**Product**
A heavy-duty snap-off utility knife, 18 mm size, for fitters, floor layers and warehouse staff. They cut cardboard, plasterboard, vinyl and rubber all day, often in gloves.

**Why**
Users push hard and change reach often. They want a blade that cannot creep, without having to remember to lock it.

**Must take**
- The standard 18 mm snap-off blade: 18 x 100 x 0.5 mm, 110 mm overall, 60 degree point
- Seven score lines at 10 mm pitch; a 5 mm hole on the centreline, 96 mm behind the point
- Dull segments are broken off with the user's own pliers

**Targets**
- The thumb of the holding hand moves the blade; it locks by itself, both ways, when the thumb lifts
- Locking steps of 6 mm or less
- Every score line can be brought to the nose
- Holds a push of 196 N (20 kgf) along the blade
- Thumb force of 12 N or less to slide, even when the thumb presses down
- Blade wobble across its faces of 0.2 mm or less at the nose
- Closed, the point is at least 5 mm inside
- New blade fitted without tools, and with no loose parts to lose
- Closed size within 185 x 50 x 25 mm, for a tool pouch
- Mass of 120 g or less
- The tail hangs on an 8 mm hook or takes a safety line
- Secure hold with wet or gloved hands

**Environment**
Plaster dust, damp sites, cold vans. Users oil the knife now and then.

**Volume and cost**
- 500,000 a year
- Middle of the market: cost matters, but after the lock and the hold

**Maker**
A hand-tool firm with a toolroom, machining, presswork, moulding and assembly. The usual outside suppliers offer castings, forgings, powder metal, springs, rubber, heat treatment and finishing.

# The design

## What the hand and the blade ask for

The hard demand is a contradiction. The blade must stand 196 N, yet the thumb may spend only 12 N. The same hand often rests its thumb on the slider while cutting, so pressing down must never unlock it.

Score lines are 10 mm apart and steps may be 6 mm at most, so I take 5 mm. Every second notch can then put a score at the nose.

## Choosing the lock

| Option | At the brief's limits | Verdict |
|---|---|---|
| Clamping wheel | Needs a second action after each move | Does not lock itself |
| Spring bump in sloped notches | With equal slopes, a bump that yields to 12 N of thumb yields to about 12 N of blade | Far below 196 N |
| Square hook freed by pressing down | Holds, but a resting thumb frees it | Unsafe |
| Two square hooks, each freed by a short shift of the cap along the knife | Load goes into steel flanks; the thumb only turns a hook | Chosen |
| Rack teeth in the plastic handle | With the same hook, 196 N / (1.15 x 0.75 mm) = 227 MPa | Too much for glass-filled polypropylene |
| Slider base in acetal | About 85 MPa in the tongue, worked below | Over acetal's yield, about 65 MPa |

So there is a folded steel channel with a saw-toothed rack along each lip, and a metal slider with two pawls. One pawl blocks the way out, the other the way in.

## A lock that a pressing thumb cannot defeat

Each pawl turns on a 3 mm post in line with its rack flank, so thrust does not turn it out. One spring between the pawl heads seats both. Its rate is 70,000 x 0.4⁴ / (8 x 3.1³ x 8) = 0.94 N/mm; squeezed from 11 to 8.4 mm it gives 2.4 N.

The thumb cap shifts 2.6 mm on the base. A pusher under it turns the blocking pawl about 20 degrees. The hook, 4.6 mm from the post, lifts 4.6 x sin 20° = 1.6 mm against 1.15 mm of engagement, leaving about 0.4 mm clear. The pusher acts at 6.8 mm and flank friction at 4.6 mm, so ordinary friction cannot jam it. The cap then meets the base and takes it along, while the other pawl clicks over its ramps.

A thumb pressing down bears on the base. The cap's rib stays 0.3 mm above the pawl heads, so they remain free to drop in. When the thumb lifts, the spring centres the cap with 2.4 x 5.1 / 6.8 = 1.8 N. A resting thumb that drifts 2.6 mm along the knife still frees a hook, against only a few newtons. This must be tried in real cuts before release, and the spring stiffened if it happens.

## Following 196 N from point to palm

- Blade, backed only from the nose's pad, 8 mm behind the nose edge: with 14 mm out, 22 mm stands free and buckles at π² x 205,000 x 18 x 0.5³ / (48 x 22²) = 196 N.
- Peg, 4.8 mm, in the blade's 5 mm hole: 196 / (4.8 x 0.5) = 82 MPa on the blade.
- Tongue, 12 x 1.05 mm: 16 MPa direct, plus 196 x 0.775 / 2.2 = 69 MPa of bending. That makes 85 MPa, against about 220 MPa of yield in zinc. Local peaks in the base are estimated at 160 MPa.
- Pawl boss, two walls of 1.5 x 1.25 mm: 52 MPa.
- Rack flank: 227 MPa, or 284 MPa if side play cuts the engagement to 0.92 mm. Half-hard stainless yields at about 760 MPa.
- Channel anchor, a tab 8.4 mm wide bent into the handle: 196 x 2.1 / 0.9 = 460 MPa.
- Handle behind the anchor: 196 / (8.4 x 1.8) = 13 MPa.

A second anchor, facing the other way, takes a pull.

## Holding the blade still at the nose

The channel is 18.6 mm wide inside and 2.4 mm high, which suits the slider but leaves a 0.5 mm blade loose. At the nose a pad is embossed 1.15 mm up from the floor, and the lips are pressed down on a gauge to leave 0.60 mm at most. A gap of 0.65 mm would let the cutting edge wobble by 0.28 mm; this one allows 0.28 x 0.10 / 0.15 = 0.19 mm. The upper part of the nose edge is slanted along the score lines; the seventh reaches it at the last notch.

The pad's rear slope also stops the slider's tongue, 0.6 mm past that notch.

## Getting a new blade in without an end cap

An end cap would be one more piece to lose. Instead the slider leaves through the open rear, over a 0.9 mm dome on a leaf slit from the channel floor. The dome stops it 0.6 mm past the closed notch, and a firm pull presses the leaf down. Ramps on the slider's wings draw it under the lips on the way back.

Closed, nose to slider end takes 151 mm. A loop directly behind would block the exit, so the loop hangs below the channel's line and the slider leaves above it.

## Weight and hold

The channel weighs about 27 mm² x 140 mm x 0.0079 g/mm³ = 30 g. In 1.2 mm strip it would be 45 g and the knife 115 g, close to the limit, so I stay at 0.8 mm and make the handle of plastic. A finger guard stands 5 mm below the waist, and the tail drops behind the hand. Soft elastomer covers spine, belly and back, with eight thumb notches.

## Pieces at 500,000 a year

| Piece | Material | Process | What it asks of the shape |
|---|---|---|---|
| Handle body | PP-GF30 | Injection, first shot | Side cores from both ends for the channel's seat; draft; thick places cored |
| Grip | TPE | Second shot over the body | Patches joined for one gate; keys; edges at a step |
| Channel | 301 stainless, half-hard, 0.8 mm; the model still names 304 | Progressive die | Bend radii of one thickness; gentle embosses |
| Slider base | Zinc | Die casting, tumbled, coated with dry lubricant | Pockets open up or down, so no slides |
| Pawl, 2 | Sintered steel | Pressed, sintered, hardened, blackened | Three levels on one side; one tool for both |
| Lock spring | 304 stainless wire, 0.4 mm | Coiled | Solid at 4 mm, well below its working length |
| Thumb cap | Acetal | Injection | Side slides for two snap hooks |
| Blade | Carbon steel | Bought, a standard consumable | None |

## Putting it together

1. Mould the body, then the grip over it.
2. Push the channel in from the front, bend its anchors down through the slot, and close the nose lips on a gauge.
3. Drop the pawls on their posts, squeeze in the spring and snap on the cap.
4. Hang the blade on the peg and feed the slider in from the rear.
5. Run the full stroke and try the lock both ways.

## Check against the brief

| Target | Verdict |
|---|---|
| Standard blade | Met: peg 0.2 mm clear, channel 0.6 mm wider than the blade |
| Self-locking, steps of 6 mm or less | Met: both ways, every 5 mm |
| Every score reaches the nose | Met: 85 mm stroke |
| 196 N push | Lock: met by calculation; to be tested. Blade: missed with more than about 14 mm out, where 0.5 mm of steel buckles first; not shown below that, since the sum leaves out score lines and play at the nose, so 10 mm is to be tested |
| Thumb force 12 N | Estimated 6 to 8.5 N oiled; missed when quite dry and pressed hard, about 13 N with a painted base. The dry-lubricant coat must take off at least 1 N; force and wear are to be tested on the first castings, and drag at the nose with the thickest blades sold |
| Wobble 0.2 mm | Met by calculation with a 0.5 mm blade: 0.10 mm between pad and lips, and the blade can roll 0.10 / 9.7 rad, which gives 0.19 mm at the cutting edge; a blade under about 0.49 mm would miss, so the gauge must be set for the thinnest blades sold and the wobble measured with them |
| Point 5 mm inside | Met: about 7 mm |
| 185 x 50 x 25 mm | Met: 164 x 45 x 21 mm |
| 120 g | Met: 100 g |
| 8 mm hook or safety line | Size met: opening 9 mm across; strength of the loop to be tested |
| Blade change | No tools: met, forces to be tested. No loose parts: missed, since the slider comes out with the blade, though in one piece |
| Wet or gloved hold | To be tested, with the thumb's reach over the 85 mm stroke |
| Dust, damp, cold and oil | To be tested; blade and pawls rely on oil, so the grip needs a TPE grade that withstands it |
| Cost | Not costed |

Trade-offs I accept:

- The pad is narrow because its foot must stay clear of the bends; hence the roll. Its front shoulder also lies several millimetres behind the nose edge, so snapping relies on the pliers.
- With all side play used, the freed hook clears the teeth by only about 0.2 mm.
- The grip's skin thins to about 1.3 mm in places along the belly.
- The channel must be ordered half-hard; annealed strip would let the anchors yield and the leaf take a set.

## What must change

The model below does not have the catch in point 1 yet. Both points hold up its release.

1. A safe rear stop is missed: the dome is only a detent. It lets go at an estimated 11 to 19 N above the slider's drag, and refitting takes 15 to 30 N. A hard close can thus push the bare blade out at the rear, so the dome must become a square catch, freed only by a finger on a longer tab. Still to be worked out are the catch's form, how a finger reaches the tab while the closed slider lies over it, and how the leaf, which even half-hard bends to about its yield at each blade change, can bend far enough and stay below yield. Its set is to be tested.
2. The buyer must answer two questions. May the 196 N apply to 10 mm of blade or less, since the brief fixes its thickness? May the slider come out with the blade, since the lips keep the blade on its peg inside the channel?

design.py (build123d, millimetres) builds the pieces and their assembly, and ends with product, the parts list, where each made piece names the folder of its shop programs. Its other words: bodies: what moves as one, the first standing still; joins: how the copies of a body hold; joints: a tree, each at 0 in the pose drawn; after: joints that move first; holds_by: the pair that keeps a setting, or hand, or load; stops: copies that meet at the end of a range; followers: pushed along until they touch; springs: their two ends; order: each copy with the way it comes from, and how far; show: about six seconds of the product at work; stands: false if it is held, hung or bolted down; set: formed after fitting; comes_out: pulls right out; in_place: wound, tied or threaded where it sits; limbs: a latch, tab or flap that bends as part of its piece; yearly: how many are made in a year; spec: the ratings, loads, sizes and flows of such a product; aside: pushed off its place meanwhile.

FILE: design.py
"""Snap-off utility knife, 18 mm, with a self-locking slider.

The pieces are built lying flat: x runs from the blade's point to the tail, y toward the spine,
and z from the channel's floor toward the thumb cap.
"""
import functools
import math

from build123d import *


# Blade: the standard 18 mm snap-off blade, 18 x 100 x 0.5 with a 5 mm hole
BLADE_W, BLADE_L, BLADE_T, BLADE_ANGLE = 18, 100, 0.5, 60
HOLE_X, HOLE_D, BEVEL = 96, 5, 1.5
SCORES, SCORE_PITCH, NICK_X, NICK_DEPTH = 7, 10, 11.4, 0.8
SCORE_DEPTH, BLADE_Z = 0.2, 1.2  # V-grooves on one face; the spine runs on the flat of the channel's wall

# Channel
CHANNEL_W, LIP_Y = 20.2, 4.5
SHEET, BEND_R, ROOM = 0.8, 0.8, 2.4  # strip, inner radius and height under the lips
NOSE = [(26, 10), (18.7, -2.2), (23.6, -10)]  # top, point and bottom; the lower lip's jaw is level with the point
NOSE_R, LIP_R, JAW_X = 3, 2, (30, 35)
PINCH_X, PINCH_W, PINCH_R, PINCH_SLOPE = 37, 13, 2, 22  # the lips are pressed down to the blade at the nose
NOSE_GAP, PAD_X, PAD_W, PAD_R = 0.6, 26, 8.4, 1.5  # a pad of the floor rises to it, 3 thicknesses from the bends; segments are snapped over its front
PAD_SLOPE, PAD_ROUND = 35, 3.2  # its flanks and their outer radius
RACK_PITCH, RACK_LAND, LOWER_GAPS = 5, 1.1, 20
GAP_DEPTH, RAMP_L = 1.4, 2.4  # saw teeth: the lower lip's block the way out, the upper lip's the way in
WINDOW_X, WINDOW_L, ANCHOR_W = 154, 6, 8.4
WINDOWS, WINDOW_W, ANCHOR_DEPTH = [(130, 1), (WINDOW_X, -1)], 10.4, 3.4  # one end of each is bent down as an anchor, against thrust and pull
CHANNEL_END, TAB_W, TAB_END, TAB_R, RELIEF_X, RELIEF_W = 163.6, 5.2, 169.2, 1.5, 162.4, 2.2
UPPER_END = 159.5  # end of the upper wall
LEAF_X = 152  # from here the floor is slit from the walls, and springs down with the tab
HOLLOW_X, LEAF_DROP = 149.5, 1.5  # the handle's hollow under that leaf
DOME_X, DOME_D = 166.5, 3.6  # across the ball at the tab's face, under the radius at its foot
DOME_H, DOME_WALL, DOME_ROUND = 0.9, 0.67, 2.6  # its height, its stretched wall, and the outer radius of its foot

# Handle: x, y and the width of the rounded edge at each point of its outline
OUTLINE = [(42, 14.3, 2.2), (40, 13.7, 1.8), (39.1, 12, 1.6), (39.5, 9.5, 1.8), (41.5, 5, 2), (46, -5, 2), (49.5, -13, 2.2),
           (52.5, -17.5, 3), (56, -19.1, 3.2), (60, -17.8, 4), (65, -15.8, 4.5), (74, -14.2, 4.5), (86, -13.8, 4.5),
           (104, -14.8, 5), (122, -17.1, 5.5), (140, -20.6, 5.5), (154, -24.4, 4), (163, -27.3, 2.5), (168, -28.5, 2.2),
           (172.5, -27.3, 2.2), (178, -24.1, 2.2), (181.8, -21.5, 2.2), (183.3, -17.3, 2.2), (181.3, -12, 2.2), (177.5, -6, 2),
           (173, 1, 1.5), (166, 6.7, 1.5), (160, 10.8, 2.5), (153, 13.6, 4), (143, 15.3, 5.5), (128, 16.1, 6.5),
           (110, 16.2, 6.5), (86, 15.6, 6), (62, 15, 5.5), (52, 14.6, 4.5), (46, 14.4, 3)]
FACE_Z, PARTING_Z, BACK_Z, DRAFT = 7.2, 1.2, -10.8, 1.5
BACK_CENTRE, BACK_TAPER = 50, (0.3, 0.55)  # the back is a dome that thins toward the loop
SLOT_W, SLOT_CHAMFER, SLOT_R, SLOT_FRONT = 9.2, 0.5, 1.3, (42, 46)
LOOP, LOOP_R = [(148.6, -14, 2.6), (167.4, -24.1, 6), (178, -17.9, 2), (176, -14, 1.5)], 1.8
MOUTH = [(164, 9), (166.3, 6.3, 1.5), (165.2, 4.9), (170.8, -0.1, 30), (174, -4.4), (186, -4.4), (186, 9)]
WELL_W, WELL_RIB, PLUG = SLOT_W, 1.6, (163.3, -3.4, 2)  # the grip shows through these holes
# The channel's seat widens both ways from where the side cores meet; narrow straight lands hold the channel
SEAT_X, SEAT_DRAFT, SEAT_PLAY, SEAT_WALL, LAND_W, LAND_Y, EXIT_X, CORE_ENDS = 80, 0.55, 0.05, 1.6, 0.8, 7, 158, (20, 200)
LAND_X, LAND_LEAD = {1: 43, -1: 51}, 12  # the upper and lower lands begin with a lead-in of so many degrees
RACK_ROOM = 0.3  # the seat stands clear of the racks, for the pawls' teeth
# Cells core the floor; grooves, slits and a pocket core the back and key the grip
CELLS, CELL_W, CELL_SLANT, CELL_Z, WELL_Z = [(49, 67), (69, 86), (88, 105), (107, 124), (127.5, 132.5), (136, 149)], 7, 3, -6, -4.2
KEY_W, GROOVES, GROOVE_Z = 3.4, [((45, 152), 7.4), ((51.5, 167), -7.4)], -3.4
SLITS, SLIT_X, SLIT_PITCH, SLIT_Y, SLIT_Z = 8, 114.6, 5.2, (-26, -12.4), 3.2
GUARD_POCKET = [(53.2, SLIT_Y[1], 1), (54.8, -15.6, 1), (58.4, -15.6, 0.5), (60.5, -20), (62, -20), (62, SLIT_Y[1], 1)]

# Grip
SPINE = [(43.8, 18.3), (46.8, 8.3, 3), (155.8, 8.3, 3.2), (157, 18.3)]
BELLY = [(65, -29.7), (158, -29.7), (158.2, -22.5, 2), (135.9, -8.7, 18), (54.5, -8.7, 2)]
WRAP = [SPINE[0], (45.9, 11.3, 2), (44.2, 8.5, 2), (53.6, -12.7, 1), (56.5, -12.7), *BELLY[:3], (152.7, -19.1, 2), (152.7, -10.8, 2),
        (170, -10.8, 2), (162, 3, 5), *SPINE[2:]]  # joins spine and belly across the back
SKIN, SKIN_SHIFT = 1.8, 0.3  # the core is shifted to leave more under the notches
NOTCHES, NOTCH_X, NOTCH_Y, NOTCH_PITCH, NOTCH_RISE, NOTCH_R = 8, 48.2, 14, 4, 0.1, 2

# Slider: x counts from its middle
SLIDER_X, PEG_D, PEG_R, STEP_GAP = 123.5, 4.8, 0.6, 2.5
CAP_L, CAP_W, CAP_R, RIBS, RIB_PITCH, RIB_R = 33, 9.4, 2, 26, 1.2, 0.4
OUT_STEPS, IN_STEPS, OVERRUN, PLAY = 11, 6, 0.6, 0.15  # notches each way, travel past the last, and running clearance a side
WING_CHAMFER, BASE_END, BODY_W, BODY_X, BODY_Z, TONGUE_X, TONGUE_W = 0.5, 16.3, 8, 12.4, 3.5, -32, 12
WING_END, LEDGE_END, LEDGE_Y = 6.5, 12, (2.5, 5.6)  # the upper wing slants away, and stays inside the handle when the knife is closed
CLEARWAY_W, CLEARWAY_Z, CLEARWAY_LEAN, LEAD_IN = 4.2, 1.4, 45, (2, 0.45)  # the base meets the dome in a recess, and goes in over it on a ramp
WING_RAMP = 2.2  # the wings' front ends slope up from the tongue's level, so that the lips draw the slider down against the leaf
# Each pawl is a hook that turns on a post in line with its rack; the cap pushes its head. x and y count from the post
POST_X, POST_Y, POST_D, POST_PLAY, BOSS_R = 4.2, 5.1, 3, 0.1, 3.05
REACH, BITE, TOOTH_TIP, HEEL, BROW, NECK_Y = 4.6, 1.15, 1.1, (4.4, -3.2), (6.7, 1.4), 3.4
HEAD, HEAD_R, PAWL_Z, TOOTH_Z, HEAD_Z, PAWL_R = (1.6, 6.8), 0.9, 1, 3.15, 4.7, 0.4
SHOULDER = (5.2, -1.5)  # from here the plate's edge runs square into the tooth, short of its rounded tip
SPRING_D, SPRING_WIRE, SPRING_COILS, SPRING_FREE = 3.5, 0.4, 8, 11  # between the heads: it seats both pawls and centres the cap
POCKET = [(0.9, -1.9, 0.4), (0.9, -8.3, 3.1), (8.9, -8.3, 0.6), (11.3, -3.6, 1), (10.3, -1.3, 0.6), (7.1, -0.6, 0.6),
          (7.1, 3.3, 0.8), (2.1, 3.3, 0.6), (2.1, 1.9, 0.4)]  # round one pawl and half of the spring
SHIFT, PUSHER_Y = 2.6, (1.2, 2.2)  # the cap's shift turns one pawl out of its rack
CAP_Z, CAP_EDGE, CAP_CROWN, CAP_WALL, CAP_BRIM = 7.5, 1.6, 2.4, 0.9, 0.5
HEAD_ROOM = 0.3  # the cap's rib stays so far above the pawls' heads when the thumb presses the cap onto the base
HOOK_X, HOOK_L, HOOK_Z, HOOK_SLIT, HOOK_ROOM, HOOK_SLOT_R, BARB, LEDGE_Z = 8.6, 3.6, 0.5, 1, 0.2, 0.8, 0.65, 1.6

RAKE = 1 / math.tan(math.radians(BLADE_ANGLE))
LIP_Z, FLOOR_Y, SEAT_Z = ROOM + SHEET, CHANNEL_W / 2 - SHEET - BEND_R, -SHEET - SEAT_PLAY
ANCHOR_FLAT = math.pi / 2 * (BEND_R + SHEET / 2) + ANCHOR_DEPTH - SHEET - BEND_R
BASE_W, WING_Z, DOME_R = CHANNEL_W - 2 * (SHEET + PLAY), ROOM - PLAY, (DOME_D ** 2 / 4 + DOME_H ** 2) / (2 * DOME_H)
OUT, IN = (steps * RACK_PITCH + OVERRUN for steps in (OUT_STEPS, IN_STEPS))
PAD_Z, PINCH_Z = (BLADE_Z + (BLADE_T + side * NOSE_GAP) / 2 for side in (-1, 1))
PAD_END = SLIDER_X + TONGUE_X - OUT - (PAD_Z - PLAY) / math.tan(math.radians(PAD_SLOPE))  # the pad's rear slope stops the slider
PUSHER_X, SPRING_L = POST_X + HEAD[0] + HEAD_R + PLAY, 2 * POST_X
UP, SIDES = (0, 0, 1), (1, -1)


def about(middle, length):
    return middle - length / 2, middle + length / 2


def across(width):
    return about(0, width)


def oblong(x, y, radius=0):
    """The corners of a rectangle between pairs of limits."""
    return [(x[i], y[j], radius) for i, j in ((0, 0), (1, 0), (1, 1), (0, 1))]


def mirrored(half, middle=0):
    """Corners on one side of x = middle, and back along the other."""
    return [(middle + side * x, *rest) for side in (1, -1) for x, *rest in half[::side]]


def turned(corners, side=-1):
    """The corners half a turn round the origin, or as they are for side = 1."""
    return [(side * x, side * y, *rest) for x, y, *rest in corners]


def profile(corners):
    """A face from corners (x, y) or (x, y, radius)."""
    with BuildSketch() as sketch:
        with BuildLine():
            FilletPolyline([tuple(c[:2]) for c in corners], radius=[c[2] if len(c) > 2 else 0 for c in corners], close=True)
        make_face()
    return sketch.face()


def block(x, y, z):
    """A box between pairs of limits."""
    return Solid.make_box(*(abs(b - a) for a, b in (x, y, z)), Plane((min(x), min(y), min(z))))


def sideways(corners, y):
    """A prism of corners (x, z) between the limits y."""
    return Solid.extrude(Plane.XZ.offset(-y[0]) * profile(corners), (0, y[1] - y[0], 0))


def drafted(corners, start, end, angle=DRAFT):
    """A prism from z = start to end that widens by the draft angle."""
    prism = Solid.extrude(Pos(0, 0, start) * profile(corners), (0, 0, end - start))
    walls = [f for f in prism.faces() if abs(f.normal_at().Z) < 0.5]
    return prism.draft(walls, Plane((0, 0, start), z_dir=(0, 0, start - end)), angle)


@functools.cache
def hull(skin=0, shift=0):
    """The handle's outer form, or the core one skin under it: a flat face with rounded edges, and a domed back."""
    points = [Vector(x, y - shift) for x, y, _ in OUTLINE]
    knots = [0]
    for a, b in zip(points, points[1:] + points[:1]):
        knots.append(knots[-1] + (b - a).length)
    rim = Edge.make_spline(points, periodic=True, parameters=knots)
    rows = [(p, Vector(UP).cross(rim.tangent_at(p)), min(skin, width / 2), width) for p, (_, _, width) in zip(points, OUTLINE)]
    turns = [math.radians(angle) for angle in range(0, 90, 12)]
    halves = []
    for end, rounding, (taper_x, taper_y) in ((FACE_Z - skin + shift, 1, (0, 0)), (BACK_Z + skin, 0, BACK_TAPER)):
        sections = []
        for turn in turns:
            rise = math.sin(turn) / math.sin(turns[-1])
            lean = 1 - math.cos(turn) + 0.1 * rise  # a quarter ellipse, with draft at the parting
            ring = [p + inward * (inset + (width - inset) * rounding * lean) for p, inward, inset, width in rows]
            ring = [(p.X - (p.X - BACK_CENTRE) * taper_x * lean, p.Y * (1 - taper_y * lean), PARTING_Z + (end - PARTING_Z) * rise) for p in ring]
            sections.append(Wire(Edge.make_spline(ring, periodic=True, parameters=knots)))
        halves.append(Solid.make_loft(sections))
    return halves[0] + halves[1]


@functools.cache
def handle():
    """Body and grip as one, with the loop and the rear mouth."""
    through = lambda corners: drafted(corners, PARTING_Z, FACE_Z + 1) + drafted(corners, PARTING_Z, BACK_Z - 1)
    with BuildPart() as part:
        add(hull())
        add(through(LOOP), mode=Mode.SUBTRACT)
        fillet([e for e in edges(Select.NEW) if abs(e.center().Z - PARTING_Z) > 1], LOOP_R)
        add(through(MOUTH), mode=Mode.SUBTRACT)
    return part.part


def prong(y, end):
    """One side of the channel's seat between the limits y, drafted toward x = end."""
    with BuildPart() as part:
        with BuildSketch(Plane.YZ.offset(SEAT_X)):
            add(profile(oblong(sorted(y), (SEAT_Z, LIP_Z + RACK_ROOM))))
            fillet([v for v in vertices() if abs(v.X) > FLOOR_Y], BEND_R + SHEET - 0.1)
        extrude(amount=end - SEAT_X)
        draft(faces().filter_by(Axis.X, reverse=True), Plane((SEAT_X, 0, 0), z_dir=(SEAT_X - end, 0, 0)), SEAT_DRAFT)
    return part.part


def lands(side):
    """Ribs of the seat that bear on the channel's wall and on its lip."""
    start, rise = LAND_X[side], 2
    rib = lambda level: [(start - rise / math.tan(math.radians(LAND_LEAD)), level + rise), (start, level), (CHANNEL_END, level), (CHANNEL_END, level + rise)]
    wall = profile([(x, side * y) for x, y in rib(CHANNEL_W / 2 + SEAT_PLAY)])
    return [Solid.extrude(Pos(0, 0, PARTING_Z - LAND_W / 2) * wall, (0, 0, LAND_W)), sideways(rib(LIP_Z + SEAT_PLAY), about(side * LAND_Y, LAND_W))]


def leaf_room(y):
    """The seat's floor falls away under the channel's leaf, and stops it before it is overbent."""
    rear, low = CORE_ENDS[1], SEAT_Z - LEAF_DROP
    return sideways([(HOLLOW_X, 0), (HOLLOW_X, SEAT_Z), (TAB_END, low), (rear, low - 0.5), (rear, 0)], y)


@functools.cache
def side_core(end):
    """Two prongs beside the slot. The rear one also opens the spine, where the slider leaves."""
    prongs = []
    for side in SIDES:
        room = prong((side * SLOT_W / 2, side * (CHANNEL_W / 2 + SEAT_PLAY)), end) - lands(side)
        if end > SEAT_X:
            room += leaf_room((0, side * (FLOOR_Y + 2 * PLAY)))
            if side > 0:
                room += prong((SLOT_W / 2, CHANNEL_W), end) & block((EXIT_X, end), (0, CHANNEL_W), (BACK_Z, FACE_Z))
        prongs.append(room - block(CORE_ENDS, across(SLOT_W), (BACK_Z, FACE_Z)))
    return Part(prongs)


def slot():
    """The slot down to the channel's floor, with rounded corners at the front and a broken edge."""
    edge, (upper, lower), (front, rear) = SLOT_W / 2, SLOT_FRONT, CORE_ENDS
    plan = [(front, edge + 2.4), (upper - 1.8, edge + 2.4), (upper, edge, SLOT_R), (rear, edge),
            (rear, -edge), (lower, -edge, SLOT_R), (lower + 0.2, -FLOOR_Y), (front, -FLOOR_Y)]
    floor = block(CORE_ENDS, across(SLOT_W), (SEAT_Z, LIP_Z)) + leaf_room(across(SLOT_W))
    return floor + drafted(plan, LIP_Z, FACE_Z + 1) + drafted(plan, FACE_Z - SLOT_CHAMFER, FACE_Z + 0.2, 45)


def wells():
    """The pockets under the channel's windows; the anchors wrap round their ends."""
    x, reach, z = WINDOW_L / 2, BEND_R + PLAY, SEAT_Z + 0.01
    half = [(x, WELL_Z), (x, z, BEND_R), (x + reach, z), (x + reach, 0)]
    return [sideways(mirrored(half, middle), across(WELL_W)) for middle, _ in WINDOWS]


def cells():
    """Pockets under the channel; the first follows the slant of the handle's front."""
    rooms = [oblong(x, across(CELL_W), 1.5) for x in CELLS]
    x, *rest = rooms[0][3]
    rooms[0][3] = (x - CELL_SLANT, *rest)
    return [drafted(room, CELL_Z, 0, 1) for room in rooms]


def deep_keys():
    """Slits in the belly and the pocket in the guard; they reach past the parting."""
    slits = [oblong(about(SLIT_X + i * SLIT_PITCH, KEY_W), SLIT_Y, 1) for i in range(SLITS)]
    return [drafted(key, SLIT_Z, BACK_Z - 1, 0.6) for key in (*slits, GUARD_POCKET)]


@functools.cache
def soft_room():
    """What the body leaves free for the grip: its patches down to the core, the keys and the through-holes."""
    with BuildPart() as core:
        add(hull(SKIN, SKIN_SHIFT))
        with BuildSketch(Plane.YZ.offset(EXIT_X)):  # keeps a wall round the seat where the spine falls away
            add(profile(oblong(across(CHANNEL_W + 2 * SEAT_WALL), (-SHEET - SEAT_WALL, LIP_Z + RACK_ROOM + SEAT_WALL), 3)))
        extrude(amount=-10)
    with BuildPart() as room:
        add(drafted(WRAP, PARTING_Z, BACK_Z - 1))
        add([drafted(patch, PARTING_Z, FACE_Z + 1) for patch in (SPINE, BELLY)])
        add(core.part, mode=Mode.SUBTRACT)
        add([drafted(oblong(x, about(y, KEY_W), 1), GROOVE_Z, BACK_Z - 1, 0.75) for x, y in GROOVES])
        add([block(about(WINDOW_X, WINDOW_L), (side * WELL_RIB / 2, side * WELL_W / 2), (WELL_Z, BACK_Z)) for side in (1, -1)])
        add(deep_keys())
        with BuildSketch(Plane.XY.offset(SEAT_Z)):
            with Locations(PLUG[:2]):
                Circle(PLUG[2] / 2)
        extrude(amount=BACK_Z)
        add(leaf_room(across(SLOT_W)), mode=Mode.SUBTRACT)
    return room.part


def notches():
    return [Solid.make_cylinder(NOTCH_R, FACE_Z - BACK_Z, Plane((NOTCH_X + i * NOTCH_PITCH, NOTCH_Y + i * NOTCH_RISE + NOTCH_R, BACK_Z)))
            for i in range(NOTCHES)]


def make_handle_body():
    with BuildPart() as part:
        add(handle())
        for room in (soft_room(), slot(), *map(side_core, CORE_ENDS), wells(), cells()):
            add(room, mode=Mode.SUBTRACT)
    return part.part


def make_grip():
    with BuildPart() as part:
        add(hull())
        add(soft_room(), mode=Mode.INTERSECT)
        add(notches(), mode=Mode.SUBTRACT)
    return part.part


def nose_x(y):
    """The channel's slanted front edge."""
    (x0, y0), (x1, y1) = NOSE[1], NOSE[0 if y > NOSE[1][1] else 2]
    return x0 + (x1 - x0) * (y - y0) / (y1 - y0)


def tail_outline():
    """The rear end of the channel's floor, from its lower edge to its upper."""
    y, relief, radius = TAB_W / 2, TAB_W / 2 + RELIEF_W, RELIEF_W / 2 - 0.1
    half = [(CHANNEL_END, relief), (RELIEF_X, relief, radius), (RELIEF_X, y, radius), (TAB_END, y, TAB_R)]
    return [(x, -v, *r) for x, v, *r in half] + half[::-1] + [(CHANNEL_END, relief + 1.2), (UPPER_END, FLOOR_Y)]


def rack(side, steps):
    """Gaps at those steps from the slider: a square flank, and a ramp up to the next land."""
    flank, width, floor = POST_X + REACH - PLAY, RACK_PITCH - RACK_LAND, -LIP_Y - GAP_DEPTH
    gap = [(flank, -LIP_Y), (flank, floor, 0.3), (flank + width - RAMP_L, floor, 0.5), (flank + width, -LIP_Y, 0.5)]
    return [(SLIDER_X + i * RACK_PITCH + x, *rest) for i in steps for x, *rest in turned(gap, side)[::side]]


def lip_edges():
    """The free edges of the upper lip with its lead-in, and of the lower lip with its jaw, from the nose back."""
    floor = LIP_Y + GAP_DEPTH
    upper = [(nose_x(LIP_Y), LIP_Y, LIP_R), *rack(-1, range(-OUT_STEPS, IN_STEPS + 1)), (UPPER_END - RAMP_L, LIP_Y, 1), (UPPER_END, floor)]
    jaw = [(*NOSE[1], LIP_R), (JAW_X[0], NOSE[1][1], LIP_R), (JAW_X[1], -LIP_Y, 8)]
    return upper, [*jaw, *rack(1, range(IN_STEPS - LOWER_GAPS, IN_STEPS + 1))[:-2], (CHANNEL_END, -floor)]


def window_outline(middle, side, flat):
    """A window, with an anchor of that flat length reaching in from one end between two reliefs."""
    root, radius = WINDOW_L / 2 + BEND_R, 0.45
    half = [(root - flat, ANCHOR_W / 2), (root + 0.7, ANCHOR_W / 2, radius), (root + 0.7, WINDOW_W / 2, radius), (-root, WINDOW_W / 2, radius)]
    return [(middle + side * x, way * y, *r) for way in SIDES for x, y, *r in half[::way]]

def pad(depth, crown):
    """The nose's pad, or the hollow that depth under it, with a rounded crown."""
    form = drafted(oblong((PAD_X, PAD_END), across(PAD_W), PAD_R), PAD_Z - depth, -depth, 90 - PAD_SLOPE)
    return form.fillet(crown, form.edges().group_by(Axis.Z)[-1])


def dome(depth, wall):
    """The tab's dome, or the hollow that wall inside it, down to that depth."""
    radius, centre = DOME_R - wall, DOME_H - DOME_R
    return Pos(DOME_X, 0, centre) * Solid.make_sphere(radius, angle1=math.degrees(math.asin((-depth - centre) / radius)))

def make_channel(fitted=True):
    """As it leaves the die, the anchors and the lips lie flat. The lips are closed on a gauge after fitting"""
    edge = CHANNEL_W / 2 + 1
    upper, lower = lip_edges()
    with BuildPart() as part:
        with BuildSketch(Plane.YZ):
            with Locations((0, ROOM / 2)):
                RectangleRounded(CHANNEL_W, ROOM + 2 * SHEET, BEND_R + SHEET)
                RectangleRounded(CHANNEL_W - 2 * SHEET, ROOM, BEND_R, mode=Mode.SUBTRACT)
        extrude(amount=TAB_END + DOME_D)
        # Pad and dome are embossed from the floor, with a radius at the foot
        for form, foot, mode in ((pad(0, PAD_ROUND), BEND_R, Mode.ADD), (pad(SHEET, BEND_R), PAD_ROUND, Mode.SUBTRACT),
                                 (dome(0, 0), BEND_R, Mode.ADD), (dome(SHEET, DOME_WALL), DOME_ROUND, Mode.SUBTRACT)):
            add(form, mode=mode)
            fillet(edges(Select.LAST).group_by(Axis.Z)[0], foot)
        if fitted:
            pinch = drafted(oblong((0, PINCH_X), across(PINCH_W), PINCH_R), PINCH_Z, ROOM, 90 - PINCH_SLOPE)
            add(pinch)
            add(Pos(0, 0, SHEET) * pinch, mode=Mode.SUBTRACT)
        # Nose and tail, the opening between the lips, and the slits that free the leaf
        plan = [(NOSE[0][0], edge), NOSE[0], (*NOSE[1], NOSE_R), NOSE[2], (NOSE[2][0], -edge), (CHANNEL_END, -edge), *tail_outline(), (UPPER_END, edge)]
        extrude(profile(plan), amount=FACE_Z, both=True, mode=Mode.INTERSECT)
        opening = [NOSE[2], *lower, (TAB_END, -edge), (TAB_END, edge), (UPPER_END, edge), *upper[::-1], NOSE[0], (0, 0)]
        extrude(Pos(0, 0, BLADE_Z) * profile(opening), amount=LIP_Z, dir=UP, mode=Mode.SUBTRACT)
        add([block((LEAF_X, TAB_END), (side * FLOOR_Y, side * edge), (SEAT_Z, BEND_R)) for side in SIDES], mode=Mode.SUBTRACT)
        # Windows and anchors
        x = WINDOW_L / 2
        anchor = [(x + BEND_R, 0), (x - SHEET, 0, BEND_R + SHEET - 0.01), (x - SHEET, -ANCHOR_DEPTH),
                  (x, -ANCHOR_DEPTH), (x, -SHEET, BEND_R - 0.01), (x + BEND_R, -SHEET)]
        for middle, side in WINDOWS:
            extrude(profile(window_outline(middle, side, 0 if fitted else ANCHOR_FLAT)), amount=SHEET, both=True, mode=Mode.SUBTRACT)
            if fitted:
                add(sideways([(middle + side * u, *rest) for u, *rest in anchor], across(ANCHOR_W)))
    return part.part


def make_blade():
    y, nick = BLADE_W / 2, (BLADE_W - NICK_DEPTH) * RAKE
    with BuildPart() as part:
        with BuildSketch():
            add(profile([(0, -y), (BLADE_L, -y), (BLADE_L + nick, y - NICK_DEPTH), (BLADE_L + nick, y),
                         (NICK_X, y), (NICK_X, y - NICK_DEPTH, 0.5), (nick, y - NICK_DEPTH)]))
            with Locations((HOLE_X, 0)):
                Circle(HOLE_D / 2, mode=Mode.SUBTRACT)
        extrude(amount=BLADE_T)
        # A bevel on both faces, then the scores
        with BuildSketch(Plane.YZ):
            add(profile([(-y, BLADE_T / 2), (BEVEL - y, 0), (y, 0), (y, BLADE_T), (BEVEL - y, BLADE_T)]))
        extrude(amount=BLADE_L + BLADE_W, mode=Mode.INTERSECT)
        for i in range(1, SCORES + 1):
            with BuildSketch(Plane((i * SCORE_PITCH, -y, BLADE_T), x_dir=UP, z_dir=(RAKE, 1, 0))):
                RegularPolygon(SCORE_DEPTH, 4)
            extrude(amount=2 * BLADE_W, both=True, mode=Mode.SUBTRACT)
    return part.part


def pawl_levels():
    """Plan and top of a pawl's three levels: the plate turns under the lip, the tooth stands in the rack, and the head in the cap."""
    tip, seat = (REACH + TOOTH_TIP, POST_Y - LIP_Y - BITE), Vector(HEAD_R, POST_Y)
    with BuildSketch() as plate:
        Circle(BOSS_R)
        add(profile([(0, -BOSS_R), (*HEEL, PAWL_R), (*SHOULDER, PAWL_R), (SHOULDER[0], tip[1]), (*tip, PAWL_R), (*BROW, 2 * PAWL_R),
                     (2 * HEAD_R, NECK_Y, 1), (2 * HEAD_R, POST_Y), (0, POST_Y)]))
        SlotCenterPoint((seat + Vector(HEAD)) / 2, HEAD, 2 * HEAD_R)
        Circle((POST_D + POST_PLAY) / 2, mode=Mode.SUBTRACT)
    tooth = profile(oblong((REACH, BROW[0]), (tip[1], NECK_Y))) & plate.face()
    head = profile(oblong(across(2 * REACH), (POST_Y - HEAD_R, 2 * POST_Y))) & plate.face()  # ends square across the neck
    return [(plate.face(), WING_Z), (tooth, TOOTH_Z), (head, HEAD_Z)]


def make_pawl():
    with BuildPart() as part:
        for plan, top in pawl_levels():
            extrude(Pos(0, 0, PAWL_Z) * plan, amount=top - PAWL_Z, dir=UP)
    return part.part


def make_lock_spring():
    with BuildPart() as part:
        with BuildSketch():
            Circle(SPRING_D / 2)
            Circle(SPRING_D / 2 - SPRING_WIRE, mode=Mode.SUBTRACT)
        extrude(amount=SPRING_L)
    return part.part


def hook_slots(reach, top):
    """Where the cap's hooks run, with room to bend inward."""
    slit = oblong(about(HOOK_X, HOOK_L + 2 * (SHIFT + HOOK_ROOM)), (BODY_W / 2 - CAP_WALL - BARB, BODY_W / 2 + PLAY + reach), HOOK_ROOM)
    slit[:2] = [(x, y, HOOK_SLOT_R) for x, y, _ in slit[:2]]
    return [Solid.extrude(profile(turned(slit, side)), (0, 0, top)) for side in SIDES]


def base_hollows():
    """The base's underside: room for the barbs under their ledges, and the recess whose sloping end meets the dome."""
    lean = math.radians(CLEARWAY_LEAN)
    stop = DOME_X - (DOME_R - (DOME_R - DOME_H) * math.sin(lean)) / math.cos(lean) - SLIDER_X - IN
    recess = oblong((stop, BASE_END + CLEARWAY_W), across(CLEARWAY_W), CLEARWAY_W / 2 - 0.1)
    return [*hook_slots(BARB + PLAY, LEDGE_Z), drafted(recess, 0, CLEARWAY_Z, -CLEARWAY_LEAN)]


def make_slider_base():
    wing, guide, (run, rise) = BASE_W / 2, PUSHER_Y[0] - PLAY, LEAD_IN
    step = lambda y: BLADE_L + (y + BLADE_W / 2) * RAKE + STEP_GAP - SLIDER_X
    with BuildPart() as part:
        # Wings with a slanted, ramped step behind the blade, and the body between the lips; its cut-back corners guide the cap's pushers
        with BuildSketch(Plane.YZ):
            with Locations((0, ROOM / 2)):
                Rectangle(BASE_W, WING_Z - PLAY)
            chamfer(vertices(), WING_CHAMFER)
        extrude(amount=CAP_L, both=True)
        tip = step(-FLOOR_Y)  # the lower wing goes in first, and tapers to clear the channel's round corner
        tail = [(BASE_END, -wing, 1), (BASE_END, 0, 1), (LEDGE_END, LEDGE_Y[0]), (LEDGE_END, LEDGE_Y[1], 1), (WING_END, wing, 1)]
        plan = [(tip, -FLOOR_Y, 0.5), (tip + 2 * WING_RAMP, -wing), *tail, (step(wing), wing, 1)]
        extrude(profile(plan), amount=LIP_Z, both=True, mode=Mode.INTERSECT)
        ramp = Plane.XZ * profile([(0, BLADE_Z), (WING_RAMP, WING_Z), (0, WING_Z)])
        for side in SIDES:
            y = side * (BODY_W / 2 + PLAY)
            add(Solid.extrude(Pos(step(y), y) * ramp, Vector(RAKE, 1) * side * wing), mode=Mode.SUBTRACT)
        body = [(BODY_X, -BODY_W / 2, 0.5), (BODY_X, guide, 0.5), (POCKET[-1][0], guide), (POCKET[-1][0], BODY_W / 2, 0.5)]
        add(drafted(body + turned(body), WING_Z, BODY_Z, -1))
        # Tongue and peg, and the ramp that takes the dome down as the slider goes in
        extrude(Pos(0, 0, PLAY) * profile(oblong((TONGUE_X, 0), across(TONGUE_W), 2)), amount=BLADE_Z - PLAY, dir=UP)
        with BuildSketch(Plane.XY.offset(BLADE_Z)):
            with Locations((HOLE_X - SLIDER_X, 0)):
                Circle(PEG_D / 2)
        extrude(amount=LIP_Z - BLADE_Z, taper=1)
        fillet(edges(Select.LAST).filter_by(GeomType.CIRCLE).sort_by(Axis.Z)[-1], PEG_R)
        add(sideways([(TONGUE_X, PLAY), (TONGUE_X + run, PLAY), (TONGUE_X, PLAY + rise)], across(CLEARWAY_W)), mode=Mode.SUBTRACT)
        # The lock's pocket and posts, and the slots of the cap's hooks
        add(drafted(POCKET + turned(POCKET), PAWL_Z, BODY_Z, 1), mode=Mode.SUBTRACT)
        with BuildSketch(Plane.XY.offset(PAWL_Z)):
            with Locations((POST_X, -POST_Y), (-POST_X, POST_Y)):
                Circle(POST_D / 2)
        extrude(amount=WING_Z - PAWL_Z, taper=1)
        for rooms in (hook_slots(0, BODY_Z), base_hollows()):
            add(rooms, mode=Mode.SUBTRACT)
    return part.part


def make_thumb_cap():
    outer, inner, low, hollow = BODY_W / 2, BODY_W / 2 - CAP_WALL, BODY_Z + PLAY, across(2 * (BODY_X + SHIFT))
    with BuildPart() as part:
        # Crowned head with cross ribs
        with BuildSketch(Plane.XZ):
            with BuildLine():
                crown = ThreePointArc((-CAP_L / 2, CAP_Z + CAP_EDGE), (0, CAP_Z + CAP_CROWN), (CAP_L / 2, CAP_Z + CAP_EDGE))
                Polyline(crown @ 1, (CAP_L / 2, CAP_Z), (-CAP_L / 2, CAP_Z), crown @ 0)
            make_face()
            with Locations([crown @ (0.5 + (i - (RIBS - 1) / 2) * RIB_PITCH / crown.length) - Vector(0, RIB_R / 4) for i in range(RIBS)]):
                Circle(RIB_R)
        extrude(amount=CAP_W / 2, both=True)
        add(drafted(oblong(across(CAP_L), across(CAP_W), CAP_R), CAP_Z, CAP_Z + 2 * CAP_CROWN, -DRAFT), mode=Mode.INTERSECT)
        # Skirt; its ends reach down past the base's body and stop the shift
        add(drafted(oblong(across(CAP_L - 2 * CAP_BRIM), across(BODY_W), 1), ROOM, CAP_Z, 1))
        add(block(hollow, across(CAP_W), (0, low)), mode=Mode.SUBTRACT)
        add(drafted(oblong(hollow, across(2 * inner), 0.6), low, CAP_Z, -1), mode=Mode.SUBTRACT)
        # Two pushers that bear on the pawls' heads, and a rib that keeps spring and pawls down
        pusher = oblong((PUSHER_X, BODY_X + SHIFT + CAP_WALL / 2), PUSHER_Y)
        add([drafted(turned(pusher, side), ROOM, CAP_Z, 0.5) for side in SIDES])
        add(drafted(oblong(across(2 * (POST_X + HEAD_R)), across(CAP_WALL)), HEAD_Z + PLAY + HEAD_ROOM, CAP_Z, 1))
        # Hooks with a lead-in, slit free of the skirt
        catch = LEDGE_Z - PLAY
        hook = [(inner - 0.1, CAP_Z), (inner, HOOK_Z), (outer, HOOK_Z), (outer + BARB, catch - 0.2), (outer + BARB, catch), (outer, catch), (outer, CAP_Z)]
        for side in SIDES:
            add(block(about(side * HOOK_X, HOOK_L + 2 * HOOK_SLIT), (side * (inner - 0.2), side * CAP_W), (low, CAP_Z)), mode=Mode.SUBTRACT)
            extrude(Plane.YZ.offset(side * HOOK_X) * profile([(side * y, z) for y, z in hook]), amount=HOOK_L / 2, both=True)
    return part.part


HEIGHT, SPRING_Z = -min(y for _, y, _ in OUTLINE), PAWL_Z + SPRING_D / 2


def at(x, y, z):
    """A point of the knife as it stands, edge down and slot to the front."""
    return [x, -z, y + HEIGHT]


if __name__ == "__main__":
    knife = Location(at(0, 0, 0), (90, 0, 0))
    slider = knife * Location((SLIDER_X, 0, 0))
    pawl = make_pawl()
    assembly = Compound(children=[
        knife * make_handle_body(),  # Handle body-1
        knife * make_grip(),  # Grip-1
        knife * make_channel(),  # Channel-1
        knife * Location((0, 0, BLADE_Z)) * make_blade(),  # Blade-1
        slider * make_slider_base(),  # Slider base-1
        slider * Location((-POST_X, POST_Y, 0), (0, 0, 180)) * pawl,  # Pawl-1
        slider * Location((POST_X, -POST_Y, 0)) * pawl,  # Pawl-2
        slider * Location((-SPRING_L / 2, 0, SPRING_Z), (0, 90, 0)) * make_lock_spring(),  # Lock spring-1
        slider * make_thumb_cap(),  # Thumb cap-1
    ])

FORWARD, FRONT = [-1, 0, 0], [0, -1, 0]
TURN = round(math.degrees(math.atan2(*HEAD) + math.asin((SHIFT - PLAY - HEAD[0]) / math.hypot(*HEAD))), 1)
LIFT, LEAF_ROOT, LEAF_PUSH = REACH * math.sin(math.radians(TURN)), LEAF_X + PLAY, DOME_H - PLAY
product = {
    "name": "Snap-off utility knife, 18 mm",
    "yearly": 500000,
    "stands": False,
    "pieces": {
        "Handle body": {"folder": "handle_body", "material": "PP-GF30", "finish": "#f2c200 plastic"},
        "Grip": {"folder": "grip", "material": "TPE", "finish": "#262b2a plastic"},
        "Channel": {"folder": "channel", "material": "stainless steel 304", "finish": "stainless steel", "set": True},
        "Blade": {"bought": "snap-off blade 18 x 100 x 0.5, SK2 carbon steel, 62 HRC, honed", "material": "steel", "finish": "blackened steel", "grams": 6.6},
        "Slider base": {"folder": "slider_base", "material": "zinc", "finish": "black paint"},  # the look of its dry-lubricant coat
        "Pawl": {"folder": "pawl", "material": "sintered steel", "finish": "blackened steel"},
        "Lock spring": {"folder": "lock_spring", "material": "stainless steel 304", "finish": "stainless steel"},
        "Thumb cap": {"folder": "thumb_cap", "material": "acetal (POM)", "finish": "black plastic"},
    },
    # The blade hangs on its peg with play
    "bodies": {"handle": ["Handle body-1", "Grip-1", "Channel-1"], "slider": ["Slider base-1", "Blade-1", "Lock spring-1"],
               "cap": ["Thumb cap-1"], "front pawl": ["Pawl-1"], "rear pawl": ["Pawl-2"]},
    "joins": [["Grip-1", "Handle body-1", "overmould"],
              ["Channel-1", "Handle body-1", "stake"],  # the anchors are bent down, not peened
              ["Thumb cap-1", "Slider base-1", "snap"]],  # the hooks hold the cap on and let it slide
    "joints": [
        # To retract, the thumb shifts the cap the other way; the rear pawl holds against a pull as the front one does against a push
        {"name": "blade", "type": "slide", "on": "handle", "moves": "slider", "at": at(SLIDER_X, 0, ROOM / 2), "axis": FORWARD, "range": [-IN, OUT],
         "after": {"thumb": SHIFT}, "holds_by": ["Pawl-1", "Channel-1"], "comes_out": True},
        {"name": "thumb", "type": "slide", "on": "slider", "moves": "cap", "at": at(SLIDER_X, 0, BODY_Z), "axis": FORWARD, "range": [-SHIFT, SHIFT]},
        {"name": "front lock", "type": "hinge", "on": "slider", "moves": "front pawl", "at": at(SLIDER_X - POST_X, POST_Y, WING_Z), "axis": FRONT, "range": [0, TURN]},
        {"name": "rear lock", "type": "hinge", "on": "slider", "moves": "rear pawl", "at": at(SLIDER_X + POST_X, -POST_Y, WING_Z), "axis": FRONT, "range": [0, TURN]},
    ],
    "limbs": [{"name": "detent", "of": "Channel-1", "box": [[LEAF_ROOT, -FLOOR_Y - PLAY, SEAT_Z], [TAB_END + 1, FLOOR_Y + PLAY, DOME_H + PLAY]],
               "at": at(LEAF_ROOT, 0, -SHEET / 2), "axis": UP, "range": [0, round(math.degrees(LEAF_PUSH / (DOME_X - LEAF_ROOT)), 1)]}],
    "stops": [{"joint": "blade", "at": OUT, "between": ["Slider base-1", "Channel-1"]},
              {"joint": "blade", "at": -IN, "between": ["Slider base-1", "detent"]},  # a firm pull takes the slider out over it, for a new blade
              {"joint": "thumb", "at": SHIFT, "between": ["Thumb cap-1", "Slider base-1"]},
              {"joint": "thumb", "at": -SHIFT, "between": ["Thumb cap-1", "Slider base-1"]},
              {"joint": "front lock", "at": 0, "between": ["Pawl-1", "Slider base-1"]},
              {"joint": "rear lock", "at": 0, "between": ["Pawl-2", "Slider base-1"]}],
    "followers": [{"joint": "front lock", "between": ["Pawl-1", "Channel-1", "Thumb cap-1"], "toward": -1},
                  {"joint": "rear lock", "between": ["Pawl-2", "Channel-1", "Thumb cap-1"], "toward": -1}],
    "springs": [{"copy": "Lock spring-1", "from": ["front pawl", at(SLIDER_X - SPRING_L / 2, 0, SPRING_Z)],
                 "to": ["rear pawl", at(SLIDER_X + SPRING_L / 2, 0, SPRING_Z)]}],
    "spec": {"size": [183, 21, 45], "grams": 100,
             "loads": [{"on": "Blade-1", "newtons": 196, "way": [1, 0, 0], "at": at(BLADE_W / 2 * RAKE, 0, BLADE_Z + BLADE_T / 2)}]},
    "order": [
        {"put": ["Slider base-1"]},
        {"put": ["Pawl-1", "Pawl-2"], "from": FRONT, "travel": 5},
        {"put": ["Lock spring-1"], "from": FRONT, "travel": 6},
        {"put": ["Thumb cap-1"], "from": FRONT, "travel": 8},
        {"put": ["Blade-1"], "from": FRONT, "travel": 12},
        {"group": "handle", "steps": [
            {"put": ["Handle body-1"]},
            {"put": ["Grip-1"], "in_place": "poured"},  # injected as a second shot
            {"put": ["Channel-1"], "from": FORWARD, "travel": 135}]},
        # The handle is held and the slider fed in at its rear; the pawls turn out of the racks, and the wings' ramps press the base onto the leaf, which bends
        {"put": ["@handle"], "from": FORWARD, "travel": 190,
         "aside": {"Pawl-1": [0, 0, -LIFT], "Pawl-2": [0, 0, LIFT], "detent": [0, LEAF_PUSH, 0]}},
    ],
    "show": [{"move": {"thumb": -SHIFT}, "seconds": 0.3}, {"move": {"blade": -IN_STEPS * RACK_PITCH}, "seconds": 1.2},
             {"move": {"thumb": SHIFT}, "seconds": 0.5}, {"move": {"blade": 4 * RACK_PITCH}, "seconds": 2},
             {"move": {"thumb": 0}, "seconds": 0.5}, {"move": {"thumb": -SHIFT}, "seconds": 0.3},
             {"move": {"blade": 0}, "seconds": 1}, {"move": {"thumb": 0}, "seconds": 0.4}],
}
